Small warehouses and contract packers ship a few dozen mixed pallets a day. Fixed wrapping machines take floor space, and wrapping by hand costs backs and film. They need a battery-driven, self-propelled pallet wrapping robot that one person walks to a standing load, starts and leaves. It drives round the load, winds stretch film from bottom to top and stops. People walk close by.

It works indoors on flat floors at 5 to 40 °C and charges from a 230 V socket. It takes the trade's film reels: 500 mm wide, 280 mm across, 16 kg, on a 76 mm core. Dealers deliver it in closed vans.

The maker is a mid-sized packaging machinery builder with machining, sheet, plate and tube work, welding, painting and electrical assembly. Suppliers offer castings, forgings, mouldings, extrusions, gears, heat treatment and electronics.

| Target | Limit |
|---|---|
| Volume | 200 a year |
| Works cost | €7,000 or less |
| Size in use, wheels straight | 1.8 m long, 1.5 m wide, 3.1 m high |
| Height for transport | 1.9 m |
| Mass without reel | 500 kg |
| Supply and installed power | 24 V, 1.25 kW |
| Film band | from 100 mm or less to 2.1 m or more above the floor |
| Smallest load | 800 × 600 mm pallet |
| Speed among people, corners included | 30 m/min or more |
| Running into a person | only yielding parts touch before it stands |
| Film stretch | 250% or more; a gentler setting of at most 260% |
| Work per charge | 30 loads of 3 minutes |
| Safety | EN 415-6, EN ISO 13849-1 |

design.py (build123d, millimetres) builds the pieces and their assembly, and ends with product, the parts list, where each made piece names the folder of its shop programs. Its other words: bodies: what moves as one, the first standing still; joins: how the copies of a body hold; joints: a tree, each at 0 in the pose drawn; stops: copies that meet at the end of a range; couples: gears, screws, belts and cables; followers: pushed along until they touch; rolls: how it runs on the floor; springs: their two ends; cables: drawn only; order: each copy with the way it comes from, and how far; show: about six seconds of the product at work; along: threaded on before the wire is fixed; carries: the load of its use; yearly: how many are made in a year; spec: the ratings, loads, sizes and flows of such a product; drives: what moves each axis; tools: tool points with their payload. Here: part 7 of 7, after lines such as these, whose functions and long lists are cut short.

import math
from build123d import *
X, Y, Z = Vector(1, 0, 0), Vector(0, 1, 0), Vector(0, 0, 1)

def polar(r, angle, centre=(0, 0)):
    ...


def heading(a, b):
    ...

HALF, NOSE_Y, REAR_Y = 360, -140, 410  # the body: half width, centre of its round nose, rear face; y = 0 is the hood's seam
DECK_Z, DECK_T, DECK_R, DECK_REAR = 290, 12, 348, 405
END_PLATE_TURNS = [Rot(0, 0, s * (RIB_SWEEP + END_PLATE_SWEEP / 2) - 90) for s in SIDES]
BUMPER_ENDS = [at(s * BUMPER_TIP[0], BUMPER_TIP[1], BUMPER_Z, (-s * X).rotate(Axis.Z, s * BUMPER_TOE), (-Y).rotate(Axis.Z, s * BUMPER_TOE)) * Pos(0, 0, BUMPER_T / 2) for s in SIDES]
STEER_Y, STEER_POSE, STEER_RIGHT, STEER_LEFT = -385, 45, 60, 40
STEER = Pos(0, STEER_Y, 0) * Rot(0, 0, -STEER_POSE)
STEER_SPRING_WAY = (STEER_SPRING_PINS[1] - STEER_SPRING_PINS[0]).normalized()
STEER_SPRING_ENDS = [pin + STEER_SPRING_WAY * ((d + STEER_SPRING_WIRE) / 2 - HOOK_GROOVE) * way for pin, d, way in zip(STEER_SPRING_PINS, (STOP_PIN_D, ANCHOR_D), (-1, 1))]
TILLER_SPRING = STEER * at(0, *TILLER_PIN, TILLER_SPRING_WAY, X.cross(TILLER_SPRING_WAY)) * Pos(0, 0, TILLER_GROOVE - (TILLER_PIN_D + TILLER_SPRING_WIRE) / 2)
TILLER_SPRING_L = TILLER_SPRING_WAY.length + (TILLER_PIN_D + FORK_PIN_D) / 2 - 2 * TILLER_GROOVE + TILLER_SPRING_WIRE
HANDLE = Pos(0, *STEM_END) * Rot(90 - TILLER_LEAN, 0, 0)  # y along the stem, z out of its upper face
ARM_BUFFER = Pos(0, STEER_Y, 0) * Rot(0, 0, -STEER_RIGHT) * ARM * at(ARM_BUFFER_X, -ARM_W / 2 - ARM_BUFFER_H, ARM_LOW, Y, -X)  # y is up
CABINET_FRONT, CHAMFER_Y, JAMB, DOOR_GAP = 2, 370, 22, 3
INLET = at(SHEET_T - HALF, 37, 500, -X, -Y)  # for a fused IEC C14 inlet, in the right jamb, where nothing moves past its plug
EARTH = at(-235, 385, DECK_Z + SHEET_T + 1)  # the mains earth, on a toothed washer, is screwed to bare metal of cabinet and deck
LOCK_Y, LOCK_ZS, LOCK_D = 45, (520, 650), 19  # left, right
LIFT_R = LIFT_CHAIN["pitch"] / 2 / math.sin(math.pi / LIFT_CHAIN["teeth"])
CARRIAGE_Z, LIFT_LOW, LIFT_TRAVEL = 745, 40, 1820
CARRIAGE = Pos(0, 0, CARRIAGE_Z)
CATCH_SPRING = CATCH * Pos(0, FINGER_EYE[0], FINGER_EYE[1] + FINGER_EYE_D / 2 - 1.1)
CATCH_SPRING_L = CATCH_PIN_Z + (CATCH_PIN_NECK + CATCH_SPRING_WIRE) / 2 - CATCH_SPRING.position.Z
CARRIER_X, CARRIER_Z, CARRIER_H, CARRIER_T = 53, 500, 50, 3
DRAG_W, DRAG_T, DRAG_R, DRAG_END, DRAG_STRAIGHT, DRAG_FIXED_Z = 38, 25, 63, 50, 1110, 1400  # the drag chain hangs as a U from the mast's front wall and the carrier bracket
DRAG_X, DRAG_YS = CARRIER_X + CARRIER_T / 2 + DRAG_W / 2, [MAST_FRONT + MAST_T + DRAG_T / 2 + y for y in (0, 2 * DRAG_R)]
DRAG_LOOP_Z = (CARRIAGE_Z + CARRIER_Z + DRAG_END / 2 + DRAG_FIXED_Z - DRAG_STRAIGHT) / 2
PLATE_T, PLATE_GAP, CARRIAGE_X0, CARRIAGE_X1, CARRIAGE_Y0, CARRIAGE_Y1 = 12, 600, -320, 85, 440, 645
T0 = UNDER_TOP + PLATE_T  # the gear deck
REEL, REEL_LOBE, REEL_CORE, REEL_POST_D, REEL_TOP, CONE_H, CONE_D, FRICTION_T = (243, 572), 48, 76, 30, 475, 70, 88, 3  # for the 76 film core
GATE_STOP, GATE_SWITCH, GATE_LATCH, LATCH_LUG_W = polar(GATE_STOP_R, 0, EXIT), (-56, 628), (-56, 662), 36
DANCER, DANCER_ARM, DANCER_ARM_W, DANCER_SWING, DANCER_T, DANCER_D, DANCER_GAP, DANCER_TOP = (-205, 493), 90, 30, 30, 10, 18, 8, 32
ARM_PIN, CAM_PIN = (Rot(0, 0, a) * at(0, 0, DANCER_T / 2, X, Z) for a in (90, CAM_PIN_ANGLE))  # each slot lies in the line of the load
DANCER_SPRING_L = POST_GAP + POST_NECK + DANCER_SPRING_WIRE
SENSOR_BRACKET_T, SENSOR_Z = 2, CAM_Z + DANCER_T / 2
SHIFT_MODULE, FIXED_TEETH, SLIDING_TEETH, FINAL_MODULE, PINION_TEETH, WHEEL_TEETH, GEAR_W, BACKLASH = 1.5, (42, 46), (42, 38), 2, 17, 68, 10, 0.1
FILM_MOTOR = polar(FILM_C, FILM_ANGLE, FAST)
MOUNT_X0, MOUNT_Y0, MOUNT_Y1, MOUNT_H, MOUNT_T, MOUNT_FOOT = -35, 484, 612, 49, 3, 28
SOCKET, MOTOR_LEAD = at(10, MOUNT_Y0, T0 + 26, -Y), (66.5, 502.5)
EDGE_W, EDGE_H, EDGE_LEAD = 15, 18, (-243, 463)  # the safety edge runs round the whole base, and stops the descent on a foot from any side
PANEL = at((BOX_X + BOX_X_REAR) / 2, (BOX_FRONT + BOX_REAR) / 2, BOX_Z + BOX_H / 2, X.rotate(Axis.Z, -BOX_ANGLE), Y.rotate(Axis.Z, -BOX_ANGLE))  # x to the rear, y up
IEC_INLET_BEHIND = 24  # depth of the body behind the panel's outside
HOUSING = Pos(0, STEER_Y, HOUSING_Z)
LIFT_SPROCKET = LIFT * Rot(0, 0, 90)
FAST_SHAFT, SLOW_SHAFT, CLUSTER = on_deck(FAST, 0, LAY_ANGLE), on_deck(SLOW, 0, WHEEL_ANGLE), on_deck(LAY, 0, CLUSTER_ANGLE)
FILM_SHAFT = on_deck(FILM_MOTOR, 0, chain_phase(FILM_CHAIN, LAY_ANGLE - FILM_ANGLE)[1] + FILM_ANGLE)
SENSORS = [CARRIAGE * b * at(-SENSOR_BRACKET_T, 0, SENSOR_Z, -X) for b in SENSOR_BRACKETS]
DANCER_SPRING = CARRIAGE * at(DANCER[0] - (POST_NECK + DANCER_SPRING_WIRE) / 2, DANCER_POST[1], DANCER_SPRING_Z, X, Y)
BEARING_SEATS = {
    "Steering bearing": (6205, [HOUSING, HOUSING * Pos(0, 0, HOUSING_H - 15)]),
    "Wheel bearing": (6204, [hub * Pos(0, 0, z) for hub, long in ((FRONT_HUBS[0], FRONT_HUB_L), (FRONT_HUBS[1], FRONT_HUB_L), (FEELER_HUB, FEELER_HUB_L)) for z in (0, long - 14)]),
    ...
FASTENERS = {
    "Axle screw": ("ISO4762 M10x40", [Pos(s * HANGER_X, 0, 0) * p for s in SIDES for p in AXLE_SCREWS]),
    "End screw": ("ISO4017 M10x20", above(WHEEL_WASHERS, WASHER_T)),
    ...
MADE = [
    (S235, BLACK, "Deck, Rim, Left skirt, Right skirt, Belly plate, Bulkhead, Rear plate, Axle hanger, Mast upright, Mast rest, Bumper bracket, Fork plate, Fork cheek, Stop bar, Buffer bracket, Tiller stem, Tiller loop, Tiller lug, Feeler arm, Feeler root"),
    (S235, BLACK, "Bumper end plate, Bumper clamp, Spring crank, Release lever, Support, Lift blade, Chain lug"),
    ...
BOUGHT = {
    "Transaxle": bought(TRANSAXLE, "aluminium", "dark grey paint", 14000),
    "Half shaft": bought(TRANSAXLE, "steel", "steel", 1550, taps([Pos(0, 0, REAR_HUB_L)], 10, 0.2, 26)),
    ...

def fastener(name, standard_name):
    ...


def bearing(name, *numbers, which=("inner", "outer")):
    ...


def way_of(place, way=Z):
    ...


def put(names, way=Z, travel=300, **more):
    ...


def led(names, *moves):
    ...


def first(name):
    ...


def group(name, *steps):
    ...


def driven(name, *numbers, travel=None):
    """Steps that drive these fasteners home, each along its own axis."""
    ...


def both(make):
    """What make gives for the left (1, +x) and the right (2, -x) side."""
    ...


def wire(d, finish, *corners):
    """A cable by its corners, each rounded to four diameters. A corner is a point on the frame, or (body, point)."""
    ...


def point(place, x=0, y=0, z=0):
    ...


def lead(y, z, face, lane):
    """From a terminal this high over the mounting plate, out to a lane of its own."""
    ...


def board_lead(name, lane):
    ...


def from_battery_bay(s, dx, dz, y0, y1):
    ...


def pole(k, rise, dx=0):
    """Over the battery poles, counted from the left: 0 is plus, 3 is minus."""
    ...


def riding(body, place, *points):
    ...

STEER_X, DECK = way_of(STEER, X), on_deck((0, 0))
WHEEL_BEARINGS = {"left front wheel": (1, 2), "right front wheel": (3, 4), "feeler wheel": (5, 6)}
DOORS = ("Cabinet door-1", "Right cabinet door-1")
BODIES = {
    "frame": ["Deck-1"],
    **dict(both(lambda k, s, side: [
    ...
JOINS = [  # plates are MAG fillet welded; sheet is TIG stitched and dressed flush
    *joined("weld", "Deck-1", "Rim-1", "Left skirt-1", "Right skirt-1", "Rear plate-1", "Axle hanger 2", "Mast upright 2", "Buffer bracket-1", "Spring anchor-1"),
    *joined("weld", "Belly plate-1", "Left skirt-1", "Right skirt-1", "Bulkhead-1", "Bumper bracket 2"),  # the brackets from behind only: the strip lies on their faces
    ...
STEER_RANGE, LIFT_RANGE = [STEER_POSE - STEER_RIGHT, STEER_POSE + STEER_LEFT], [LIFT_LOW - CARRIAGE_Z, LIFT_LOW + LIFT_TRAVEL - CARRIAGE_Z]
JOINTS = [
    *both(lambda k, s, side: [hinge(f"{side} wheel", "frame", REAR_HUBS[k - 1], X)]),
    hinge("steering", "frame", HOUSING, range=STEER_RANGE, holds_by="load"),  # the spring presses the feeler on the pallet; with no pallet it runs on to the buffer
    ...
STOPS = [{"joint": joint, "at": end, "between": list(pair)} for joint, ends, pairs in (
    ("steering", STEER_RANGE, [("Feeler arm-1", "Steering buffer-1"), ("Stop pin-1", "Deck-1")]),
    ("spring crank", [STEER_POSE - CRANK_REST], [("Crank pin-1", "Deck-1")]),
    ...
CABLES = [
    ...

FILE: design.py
    {"d": DRAG_T - 1, "finish": "black plastic", "through": [
        ["frame", [DRAG_X, DRAG_YS[0], DRAG_FIXED_Z - DRAG_END], list(-Z)], ["frame", [DRAG_X, DRAG_YS[0], DRAG_LOOP_Z], list(-Z)], ["frame", [DRAG_X, DRAG_YS[0] + DRAG_R, DRAG_LOOP_Z - DRAG_R], list(Y)],
        ["frame", [DRAG_X, DRAG_YS[1], DRAG_LOOP_Z], list(Z)], ["lift", [DRAG_X, DRAG_YS[1], CARRIAGE_Z + CARRIER_Z - DRAG_END / 2], list(Z)]]},
    wire(10, "black", *riding("lift", CARRIAGE, (DRAG_X, DRAG_YS[1], CARRIER_Z + DRAG_END / 2), (DRAG_X, DRAG_YS[1], T0 + 60), (54, 384, T0 + 60), (10, 396, T0 + 26)), ("lift", point(CARRIAGE * SOCKET, z=52))),  # and out of it to the plug
    wire(6, "black", *riding("lift", DECK, (14, MOUNT_Y0 + 14, 21), (*MOTOR_LEAD, 21), (*MOTOR_LEAD, 240), (*polar(39, heading(FILM_MOTOR, MOTOR_LEAD), FILM_MOTOR), 240))),  # film motor
    wire(3, "grey", ("lift", point(SENSORS[0], z=32)), *riding("lift", DECK, (-311, DANCER[1], SENSOR_Z), (-311, 446, 10), (-60, 446, 10), (-50, 497, 12), (3, 497, 22))),
    wire(3, "grey", ("lift", point(SENSORS[1], z=20)), *riding("lift", DECK, (-255, 600, SENSOR_Z), (-242, 530, 68), (-242, 450, 68), (-80, 450, 68), (-55, 452, 18), (-46, 501, 18), (3, 497, 27))),
    wire(3, "grey", *riding("lift", CARRIAGE, (-200, CARRIAGE_Y0 + EDGE_W, -12), (-200, 485, -12), (*EDGE_LEAD, -12), (*EDGE_LEAD, T0 + 14)),
         *riding("lift", DECK, (-200, 448, 15), (-72, 448, 15), (-58, 494, 15), (3, 494, 17))),  # safety edge
    *[wire(3, "grey", *riding("lift", DECK, (GATE_SWITCH[0] + dx, GATE_SWITCH[1], 26), (GATE_SWITCH[0] + dx, GATE_SWITCH[1], 62), (-48 + dx, 468, 62), (-48 + dx, 468, 22), (-44 + dx, 505 + dx, 22), (3, 498 + dx, 31))) for dx in (-1.6, 1.6)],  # gate switch, a pair for each channel
    wire(7, "black", point(INLET, z=-IEC_INLET_BEHIND), point(INLET, z=-80), (-280, 190, 460), (-280, 190, DECK_Z + 75)),  # mains, three cores
    wire(3, "green", point(INLET, 0, 8, -IEC_INLET_BEHIND), point(INLET, 0, 8, -55), (-325, 360, 420), (-305, 385, DECK_Z + 5), point(EARTH, -14, 0, 2)),  # earth
    wire(3, "grey", (-250, 180, DECK_Z + 75), *from_battery_bay(-1, 4, 7, 180, -25), (-200, -100, 620), *from_battery_bay(1, -11, 0, -100, 50), (338, 90, 585), *board_lead("charger", 338)[::-1]),  # charger's inhibit contact
    wire(4, "red", (-260, 160, DECK_Z + 75), *from_battery_bay(-1, -6, 4, 160, -30), (-200, -90, 612), *from_battery_bay(1, 8, -6, -90, 60), (345, 80, 594), *lead(146, 508, 33, 345)[::-1]),  # charger plus, to its fuse
    wire(4, "red", *lead(146, 478, 33, 262), *lead(46, 476, 33, 262)[::-1]),  # and on to the main fuse
    wire(4, "black", (-240, 160, DECK_Z + 75), *from_battery_bay(-1, 4, -4, 160, -40), pole(3, 0, 5)),  # charger minus
]


def wheel_group(name, centre, tyre, way):
    a, b = WHEEL_BEARINGS[name]
    return group(name, first(f"{centre}, {tyre}"), put(bearing("Wheel bearing", a), -way, 40), put(bearing("Wheel bearing", b), way, 40))


def guide_group(k, *shaft_and_spacers):
    rest = [put(name, way, travel) for name, way, travel in zip(shaft_and_spacers, (Z, -Z, Z), (620, 40, 40))]
    return group(f"guide {k}", first(f"Guide roller-{k}"), put(bearing("Guide bearing", 2 * k - 1), -Z, 20), put(bearing("Guide bearing", 2 * k), Z, 20), *rest)


def cabinet(k, s, side):
    clinched = driven("Wall nut", *(range(1, 9) if k == 1 else range(9, 13)))
    return [group(f"{side} cabinet", first(f"{side.title()} cabinet wall-1"), *clinched, put(f"Cabinet floor-{k}", -Z, 20), put(f"Cabinet roof-{k}", Z, 120),
                  put(f"Grommet-{k}", Y, 20), put(f"Grommet-{k + 2}", -Z, 10), put("Grommet-5", Y, 40) if k == 1 else put("Mains inlet-1", -X, 40)),
            led([f"@{side} cabinet"], 10 * Z, 300 * s * X),
            *[led([f"Cabinet screw-{4 * k - n}", f"Cabinet screw-{4 * k - n - 2}"], 20 * Z, 90 * way, 250 * s * X) for n, way in ((1, Y), (0, -Y))]]


def door(k, s, side):
    """The door comes complete: its cam is hooked behind the jamb, and the hinges are screwed to the rear wall."""
    return [group(f"{side} door leaf", first(DOORS[k - 1]), put(f"Hinge socket half-{2 * k - 1}, Hinge socket half-{2 * k}, {side.title()} hinge leaf 2", Y, 30),
                  put(f"Lock barrel-{k}", s * X, 40), put(f"Lock nut-{k}", -s * X, 40), put(f"Lock cam-{k}", -s * X, 40)),
            {**led([f"@{side} door leaf"], 15 * Y, 80 * s * X), "turn": {"at": [s * HALF, CABINET_FRONT + 1, LOCK_ZS[k - 1]], "axis": list(-s * Z), "angle": 0.6}}, *driven("Hinge screw", *range(4 * k - 3, 4 * k + 1))]


CHASSIS_STEPS = [
    first("Deck-1"), put("Buffer bracket-1, Spring anchor-1", -Z, 60), put("Rim-1", -Z, 60), put("Left skirt-1, Right skirt-1", -Z), put("Rear plate-1", -Z), put("Axle hanger 2", -Z), put("Bulkhead-1", -Z), put("Bumper bracket 2", -Z), put("Belly plate-1", -Z, 60), put("Mast upright 2", Z, 40), put("Mast rest-1", Z, 80),
    put("Hood pin", Z, 30), put("Bulkhead grommet 2", -Y, 420), put("Steering buffer-1", way_of(ARM_BUFFER), 40),
    put("Transaxle-1, Half shaft 2", -Z), *driven("Axle screw"), put("Wheel key 2", Y, 160),
    *both(lambda k, s, side: [put(f"Rear wheel centre-{k}, Rear tyre-{k}", s * X, 100), put(f"End washer-{k}", s * X, 40), *driven("End screw", k, travel=60)]),
    group("crank", first("Spring crank-1"), put("Crank hub-1, Crank pin-1", Z, 20), put("Crank bush-1", -Z, 30), put("Crank bush-2", Z, 30)),
    group("housing", first("Steering housing-1"), put(bearing("Steering bearing", 1), -Z, 30), put(bearing("Steering bearing", 2), Z, 30)), put(["@housing"], Z, 60), *driven("Housing screw"),
    wheel_group("left front wheel", "Front wheel centre-1", "Front tyre-1", STEER_X), wheel_group("right front wheel", "Front wheel centre-2", "Front tyre-2", -STEER_X),
    group("fork", first("Fork plate-1"), put("Steering post-1", -Z, 190), put("Stop pin-1", Z, 30), put("Fork cheek 2", -Z, 120), put("Stop bar-1", Z, 40), put("Tiller magnet-1", way_of(STEER, -Y), 60), *driven("Magnet screw", travel=60), put("Front axle-1", STEER_X, 220),
          put(["@crank"], Z, 180), put("Lever stop", Z, 20), put("Release lever-1", Z, 20), put("Lever washer-1", Z, 20), put("Shoulder screw-1", Z, 40), put("Ball plunger-2, Plunger ball-2", -Z, 30),
          *both(lambda k, s, side: [put(f"Shim ring-{k}", s * STEER_X, 80), put([f"@{side} front wheel"], s * STEER_X, 80), put(f"End washer-{k + 2}", s * STEER_X, 20), *driven("End screw", k + 2)])),
    {**put(["@fork"], -Z, 400), "turn": {"at": list(HOUSING.position), "axis": list(Z), "angle": 80}}, put("End washer-6", Z, 20), *driven("End screw", 6),
    led("Steering spring-1", Z.cross(STEER_SPRING_WAY) * 225, -900 * X),
    put("Corner vane-1", Z, 100), *driven("Vane screw"),
    group("corner sensors", first("Corner bracket-1"), put("Corner sensor-1, Lock sensor-1", Z, 40), put("Switch nut-5, Switch nut-6", -Z, 40)), put(["@corner sensors"], Z, 120), *driven("Corner bracket screw"),
    group("bumper", first("Bumper strip-1"), put("Bumper rubber-1", -Y, 450), *[put(f"Bumper end plate-{k}", way_of(END_PLATE_TURNS[k - 1], X), 60) for k in (1, 2)], *driven("Rubber screw"), *driven("Rubber nut")),
    led(["@bumper"], -90 * Y, -200 * Z),
    *both(lambda k, s, side: [group(f"{side} switch", first(f"Bumper switch-{k}"), put(f"Switch nut-{k}", -way_of(BUMPER_ENDS[k - 1]), 40), put(f"Bumper clamp-{k}", -way_of(BUMPER_ENDS[k - 1]), 40),
                                    put(f"Switch nut-{k + 2}", way_of(BUMPER_ENDS[k - 1], -X), 170), put(f"Flank switch-{k}", way_of(BUMPER_ENDS[k - 1]), 50)),
                              led(f"Bumper packer-{k}", way_of(BUMPER_ENDS[k - 1]) * 20, -110 * Y, -200 * Z),
                              led([f"@{side} switch"], way_of(BUMPER_ENDS[k - 1]) * 20, -110 * Y, -200 * Z),
                              led([f"Bumper screw-{n}" for n in range(4 * k - 3, 4 * k + 1)], way_of(BUMPER_ENDS[k - 1]) * 40, -110 * Y, -200 * Z)]),
]
MAST_STEPS = [
    group("lift drive", first("Lift gear motor-1, Lift motor shaft-1"), put("Lift key-1", way_of(LIFT_SPROCKET, X), 80), put("Lift sprocket-1", X, 40), *driven("Sprocket set screw", 1, travel=60)),
    group("catch", first("Catch shaft-1"), put("Catch finger-1", X, 110), *both(lambda k, s, side: [put(f"Catch lug-{k}", s * X, 60), put(f"Catch pawl-{k}", s * X, 20)])),
    group("support", first("Support-1"), put("Lift blade-1", -Y, 20), put("Chain lug 2", -Y, 40), put("Hanger pin", Y, 30), put("Slider shim 4", -Y, 100), put("Slider 4", -Y, 100), put("Slider nut 4", -Y, 60), *driven("Slider screw"),
          put(["@catch"], -Y, 120), *driven("Catch screw"), put("Catch spring pin-1", Y, 30), led("Catch spring-1", -20 * X, -60 * Y), led("Sensing plate 2", -22 * Z, -100 * X), led("Carrier bracket-1", 10 * X, -140 * Y), *driven("Support screw"),
          put("Adjuster nut-2, Adjuster nut-3", -Y, 60), put("Chain yoke 2", -Y, 60), *driven("Adjuster screw", 2, 3)),
    group("guards", first("Chain guard-1"), put("Guard tie 2", -X, 20), put("Chain guard-2", -X, 20), *driven("Guard screw")),
    group("idler wheel", first("Idler sprocket-1"), put("Idler bush-1", -X, 40)), group("idler set", first("Idler shaft-1"), put(["@idler wheel"], -X, 140), put("Idler spacer-1", -X, 130)),
    group("cap", first("Mast cap-1"), put("Beacon base-1, Beacon lens-1, Beacon sounder-1", Z, 20), *driven("Beacon screw", travel=50)),
    group("mast", first("Mast-1"), put("Mast side-1", Y, 20), put("Mast foot-1", -Z, 20), put("Mast doubler-1", Y, 200), put("Mast rail 2", Y, 20), put("Mast apron-1", Y, 20), *both(lambda k, s, side: [put(f"Mast lug-{k}", s * X, 20)]), put("Mast grommet-1", -Y, 20), put("Mast grommet-2", X, 20),
          led(["@lift drive"], 12 * X, -250 * Y), *driven("Lift motor screw"), put("Buffer-1", Z, 2400), led("Limit sensor 2", 112 * X, 120 * Y), *driven("Limit screw"),
          put(["@support"], Z, 2000), put("Drag chain fixed end-1, Drag chain moving end-1", Z, 1500), *driven("Drag chain screw", travel=50), *driven("Carrier screw", travel=200),
          *driven("Stop screw", travel=40), put(["@guards"], Z, 2400), put(["@idler set"], Z, 140), *driven("Idler screw"), {"put": ["Lift chain-1"], "in_place": "wound"},
          put("Chain pin 2", -X, 160), put("Adjuster nut-1, Adjuster nut-4", -X, 130), led("Adjuster screw-1", -62 * Z, -22 * Y, -150 * X), led("Adjuster screw-4", 62 * Z, -22 * Y, -62 * Z, -150 * X),
          put(["@cap"], Z, 50), *driven("Front cap screw"), *driven("Rear cap screw"), put("Front cover-1, Idler cover-1, Motor hatch-1", -Y, 40), put("Side cover-1", -X, 20), *driven("Cover screw")),
    led(["@mast"], 5 * Z, 300 * Y), *both(lambda k, s, side: [put(f"Pivot bolt-{k}", s * X, 40)]), *driven("Pivot nut", travel=20),
    put("Apron shim-1", -Z, 60), put("Apron washer 3", Y, 20), *driven("Apron screw"),  # with these three screws out and the tiller tied down at full right lock, a hoist folds the mast 88 degrees onto its rest for transport
]
ELECTRIC_STEPS = [
    *both(cabinet),
    group("electrics", first("Mounting plate-1"), *driven("Plate nut"), *driven("Standoff nut"), put("DIN rail-1", X, 20), *driven("Rail screw"), put("Control fuse-1, Main breaker-1, Safety relay-1, Edge relay-1, PLC-1, Bumper relay-1", X, 20),
          put("Main fuse-1, Charge fuse-1, Contactor-1, Traction drive-1, Motor drive 2, Standoff 4", X, 100), *driven("Gear screw", travel=90), put("Interface board-1", X, 90), *driven("Board screw", travel=90)),
    led(["@electrics"], 20 * X, 20 * Y, 220 * X), *driven("Plate screw", travel=230), led("Earth washer-1", 12 * Z, -200 * X), led("Earth terminal-1, Earth sleeve-1", 12 * Z, -200 * X), *driven("Earth screw"), led("Charger-1", 12 * Z, -200 * X), *driven("Charger screw"),
    led("Channel floor-1", 100 * Z, -700 * Y), *driven("Channel screw"),
    put("Battery tray-1", Z, 500), put("Tie rod", Z, 520), led("Tie rod nut-3, Tie rod nut-4", -45 * Z, -600 * X), put("Battery 2", Z, 500), put("Battery clamp-1", Z, 300), *driven("Tie rod nut", 1, 2, travel=300),
    group("box bracket", first("Fixing plate-1"), *driven("Box nut")), put(["@box bracket"], X, 260), *driven("Fixing screw", travel=260),
    group("panel", first("Control box-1"), put("Box end-1", -Z, 20), put("Box end-2", Z, 20), put("Touch screen-1, Screen glass-1", way_of(PANEL), 70), *driven("Screen screw", travel=110),
          put("Battery gauge-1, Power switch-1, Reset button-1, Start button-1, Stop button-1, Running lamp-1, Stop legend disc-1", way_of(PANEL), 70), put("Emergency stop-1", way_of(PANEL), 60),
          led("Gauge ring-1", -way_of(PANEL) * 45, -100 * X), led("Contact block 6", -way_of(PANEL) * 20, -100 * X)),
    put(["@panel"], X, 260), *driven("Box screw"),
]
CARRIAGE_STEPS = [
    *[group(f"roller {k}", first(f"Roller core-{k}"), put(f"Lower journal-{k}", -Z, 60), put(journal_name, Z, 60), put(f"Roller facing-{k}", -Z, 620)) for k, journal_name in ((1, "Fast journal-1"), (2, "Slow journal-1"))],
    guide_group(1, "Guide shaft-1", "Guide spacer-1", "Guide spacer-2"), guide_group(2), guide_group(3, "Dancer roller shaft-1", "Dancer spacer-1", "Dancer spacer-2"),
    group("latch", first("Latch body-1, Latch pin-1"), put("Latch nut-1", Z, 40)),
    group("gate set", first("Lower gate arm-1"), put("Gate post-1", Z, 20), put("Upper gate arm-1", Z, 20), put("Plain bush-4", -Z, 20), led("Plain bush-5", -15 * Z, -60 * X), put("Gate magnet-1", Z, 20),
          led(bearing("Gate bearing", 1, 3), 15 * Z, -60 * Y), put("Gate roller 2", Z, 600), put(bearing("Gate bearing", 2, 4), Z, 20), put("Gate panel-1", Y, 80), *driven("Gate screw"), put(["@latch"], -Z, 40),
          put("Dancer spacer-3", -X, 60), put(["@guide 2"], -X, 60), put("Dancer spacer-4", -X, 60), put("Guide shaft-2", Z, 620), put("Dancer spacer-5", -Z, 20), put("Dancer spacer-6", Z, 20)),
    group("back", first("Carriage back-1"), put("Nip guard-1", -X, 20)),
    group("dancer set", first("Dancer shaft-1"), put("Dancer arm-1", -Z, 40), put(["@guide 3"], -X, 60), put("Dancer arm-2", Z, 70), *driven("Dancer roller screw"), put("Arm pin 2", Y, 40)),
    group("top plate", first("Carriage top-1"), put([*bearing("Roller bearing", 2, 4), "Dancer bush-1"], -Z, 20), put("Dancer stop, Spring post-1, Bridge pillar 2, Gate switch-1", Z, 30), *driven("Pillar screw")),
    group("cluster set", first("Sliding pinion-1"), put("Plain bush-1", -Z, 20), put("Plain bush-2", Z, 20), put("Cluster key-1", way_of(CLUSTER, X), 20), put("Sliding gear 42-1", Z, 40), put("Sliding gear 38-1", Z, 30),
          put("Positioning shaft-1", Z, 130), put("Circlip-1", -Z, 50), put("Circlip-2", Z, 60)),
    group("film drive", first("Motor mount-1"), put("Cable gland-1", Z, 20), put("Gland nut-1", -Z, 50), put("Film gear motor-1, Film motor shaft-1", Z, 60), *driven("Film motor screw", travel=60), led("Short key-2", way_of(FILM_SHAFT, X) * 8, -50 * Z), put("Film sprocket-2", -Z, 50),
          led("Sprocket set screw-3", way_of(FILM_SHAFT, Y) * 22, -40 * Z), put("Carriage socket-1", -Y, 50), led("Socket nut-1", 10 * Y, -50 * Z)),
    group("cam", first("Dancer cam-1"), put("Cam post-1", Z, 30)),
    *[group(f"sensor {k}", first(f"Sensor bracket-{k}"), put(name, way_of(SENSORS[k - 1]), 70), put(f"Sensor nut-{k}", -way_of(SENSORS[k - 1]), 70)) for k, name in ((1, "Dancer sensor-1"), (2, "Photocell-1"))],
    group("cover", first("Gear cover-1"), put("Bow handle-1", Y, 20), *driven("Handle screw")),
    group("carriage", first("Carriage base-1"), put([*bearing("Roller bearing", 1, 3), "Plain bush-3"], Z, 20), put(["@back"], Z, 20), *driven("Base screw"), led(["@dancer set"], 12 * Z, 220 * Y),
          put(["@roller 1"], Z, 640), put(["@roller 2"], Z, 640), put(["@guide 1"], Z, 720), led(["@gate set"], Vector(10.5, 35, 0), 200 * Y), put("Gate stop", -Z, 40), put(["@top plate"], Z, 140), *driven("Top screw"), *driven("Guide screw"),
          put("Infeed guard-1", X, 80), *driven("Infeed screw"),
          put("Sprocket spacer-1, Wheel spacer-1", Z, 100), led("Long key-1", way_of(FAST_SHAFT, X) * 10, 100 * Z), led("Short key-1", way_of(SLOW_SHAFT, X) * 10, 100 * Z), put("Film sprocket-1", Z, 100), *driven("Sprocket set screw", 2, travel=16),
          put(["@cam"], Z, 100), led("Cam pin-1", way_of(CAM_PIN) * 58, 100 * Z), put("Roller wheel-1", Z, 110), put("Fixed gear 42-1", Z, 70), put(["@cluster set"], Z, 150), put("Fixed gear 46-1", Z, 80), put("Shaft washer 2", Z, 90), *driven("Shaft screw", 1, 2, travel=100),
          put("Shift bridge-1", Z, 30), *driven("Bridge screw"), put("Ball plunger-1, Plunger ball-1", -Y, 170), put(["@film drive"], Z, 120), *driven("Mount screw", travel=280), {"put": ["Film chain-1"], "in_place": "wound"},
          put("Dancer spring-1", Z, 280), put(["@sensor 1"], Z, 280), put(["@sensor 2"], Z, 280), *driven("Sensor bracket screw"),
          put("Pull knob-1", Z, 200), put(["@cover"], Z, 280), *driven("Gear cover screw", travel=200), put("Wing screw 2", Z, 200),
          put("Safety edge-1", -Z, 20), put("Reel cone-1", X, 200), put("Friction disc-1", X, 200), put("Reel post-1", Z, 900), *driven("Reel post screw"), put("Reel bush-1", Z, 500), put("Shaft washer-3", Z, 450), *driven("Shaft screw", 3, travel=450)),
    put(["@carriage"], Y, 60), *driven("Carriage screw", travel=260), led("Carriage plug-1", -14 * Y, 270 * Z, 300 * Y),
]
LAST_STEPS = [
    group("hood", first("Hood skirt-1"), put("Hood top-1", Z, 160), put("Hood ring-1", -Z, 20), put("Hood cheek 2", Y, 200), put("Hood channel-1", Y, 200), *both(lambda k, s, side: [put(f"Hood grip-{k}", s * X, 30)])),
    led(["@hood"], 280 * Z, -700 * Y), *both(door),
    group("handle", first("Tiller stem-1"), put("Tiller sleeve-1", STEER_X, 80), put("Tiller lug 2", -Z, 30), put("Tiller pin-1", STEER_X, 80), *both(lambda k, s, side: [put(f"Tiller loop-{k}", s * STEER_X, 30)]),
          *both(lambda k, s, side: [put(f"Tiller bush-{k}", s * STEER_X, 30)]), put("Tiller button 2", way_of(STEER * HANDLE), 30), put("Tiller plug-1", way_of(STEER * HANDLE, Y), 30), put("Fork pin-1", STEER_X, 80)),
    put("Fork pin-2", way_of(STEER, -Y), 200), *driven("Fork screw", 3, 4), led(["@handle"], way_of(STEER, -Y) * 120, 400 * Z), *driven("Fork screw", 1, 2),
    put("Fork pin-3", -Z, 60), *driven("Fork screw", 5, 6), led("Tiller spring-1", way_of(TILLER_SPRING, -X) * 30, -140 * Z),
    wheel_group("feeler wheel", "Feeler rim-1", "Feeler tyre-1", Z),
    group("spindle", first("Feeler spindle-1"), put("Shim ring-3", -Z, 110), put(["@feeler wheel"], -Z, 120), put("End washer-5", -Z, 30), *driven("End screw", 5)),
    group("feeler", first("Feeler arm-1"), put("Feeler root-1", X, 80), put("Feeler boss-1", Z, 60), put("Arm plug-1", -X, 30), put(["@spindle"], -Z, 320), put("Feeler knob-1", Z, 30), put("Clamp screw-1", X, 30)),
    put(["@feeler"], -X, 500), *driven("Feeler screw", travel=200),
]

product = {
    "name": "Self-propelled pallet wrapping robot",
    "yearly": 200,
    "pieces": {**{name: {"folder": name.lower().replace(" ", "_"), "material": material, "finish": finish} for material, finish, names in MADE for name in names.split(", ")}, **BOUGHT,
               **{name: fastener(name, standard_name) for name, (standard_name, _) in FASTENERS.items()},
               **{f"{name} {side} ring": {"bought": f"BEARING {number}"} for name, (number, _) in BEARING_SEATS.items() for side in ("inner", "outer")}},
    "bodies": BODIES,
    "joins": JOINS,
    "joints": JOINTS,
    "stops": STOPS,
    "couples": [
        {"follows": "lift sprocket", "drive": "lift", "ratio": math.degrees(1 / LIFT_R), "between": ["Lift sprocket-1", "Chain yoke-1"], "belt": "Lift chain-1"},  # the sprocket drives the lift
        {"follows": "idler", "drive": "lift sprocket", "between": ["Idler sprocket-1", "Lift sprocket-1"], "belt": "Lift chain-1"},
        {"follows": "film motor", "drive": "fast roller", "between": ["Film sprocket-2", "Film sprocket-1"], "belt": "Film chain-1"},  # the motor drives the roller
        {"follows": "cluster", "drive": "fast roller", "ratio": -FIXED_TEETH[0] / SLIDING_TEETH[0], "between": ["Sliding gear 42-1", "Fixed gear 42-1"]},  # 300% stretch; with the knob up 46 drives 38 instead, for 230%
        {"follows": "slow roller", "drive": "cluster", "ratio": -PINION_TEETH / WHEEL_TEETH, "between": ["Roller wheel-1", "Sliding pinion-1"]},
    ],
    "followers": [
        {"joint": "detent", "between": ["Plunger ball-1", "Positioning shaft-1"], "toward": -1},
        {"joint": "release detent", "between": ["Plunger ball-2", "Release lever-1"], "toward": -1},
        {"joint": "spring crank", "between": ["Spring crank-1", "Release lever-1"], "toward": -1},
        {"joint": "fall catch", "between": ["Catch finger-1", "Lift chain-1"], "toward": 1},
    ],
    "drives": [
        {"joint": "left wheel", "by": ["Transaxle-1", "Half shaft-1"], "rated": 20, "peak": 45, "speed": 690, "brake": True, "with": "right wheel"},
        {"joint": "right wheel", "by": ["Transaxle-1", "Half shaft-2"], "rated": 20, "peak": 45, "speed": 690, "brake": True, "with": "left wheel"},
        {"joint": "lift", "by": ["Lift gear motor-1", "Lift motor shaft-1"], "rated": 1800, "peak": 3000, "speed": 83},  # its worm locks itself
        {"joint": "fast roller", "by": ["Film gear motor-1", "Film motor shaft-1"], "rated": 4.7, "peak": 12, "speed": 2250},
    ],
    "springs": [
        {"copy": "Steering spring-1", "from": ["spring crank", list(STEER_SPRING_ENDS[0])], "to": ["frame", list(STEER_SPRING_ENDS[1])]},
        {"copy": "Tiller spring-1", "from": ["tiller", list(point(TILLER_SPRING))], "to": ["steering", list(point(TILLER_SPRING, z=TILLER_SPRING_L))]},
        {"copy": "Catch spring-1", "from": ["fall catch", list(point(CARRIAGE * CATCH_SPRING))], "to": ["lift", list(point(CARRIAGE * CATCH_SPRING, z=CATCH_SPRING_L))]},
        {"copy": "Dancer spring-1", "from": ["dancer", list(point(DANCER_SPRING))], "to": ["lift", list(point(DANCER_SPRING, z=DANCER_SPRING_L))]},
    ],
    "rolls": {"along": list(-Y), "wheels": [["left wheel", "Rear tyre-1"], ["right wheel", "Rear tyre-2"]]},  # the steered front wheels roll too
    "tools": [{"on": "Reel cone-1", "at": list(point(CARRIAGE, *REEL, 265)), "payload_kg": 16}],
    "carries": [{"on": ["Reel cone-1"], "newtons": 160}],
    "cables": CABLES,
    "order": [*CHASSIS_STEPS, *MAST_STEPS, *ELECTRIC_STEPS, *CARRIAGE_STEPS, *LAST_STEPS],
    "show": [
        {"move": {"steering": STEER_POSE, "lift": LIFT_RANGE[0]}, "seconds": 1.5},
        {"move": {"roll": 1500, "lift": LIFT_RANGE[1], "fast roller": 2880, "dancer": -20, "feeler wheel": -550, "reel cone": 360, "reel bush": 360, "first guide roller": 1440, "left front wheel": 860, "right front wheel": 860}, "seconds": 3.5, "steady": True},
        {"move": {"steering": 0, "lift": 0, "fast roller": 4320, "dancer": 0}, "seconds": 1.5},
    ],
    "spec": {"grams": 450000, "size": [1610, 1253, 2790], "volts": 24, "watts": 1250},
}
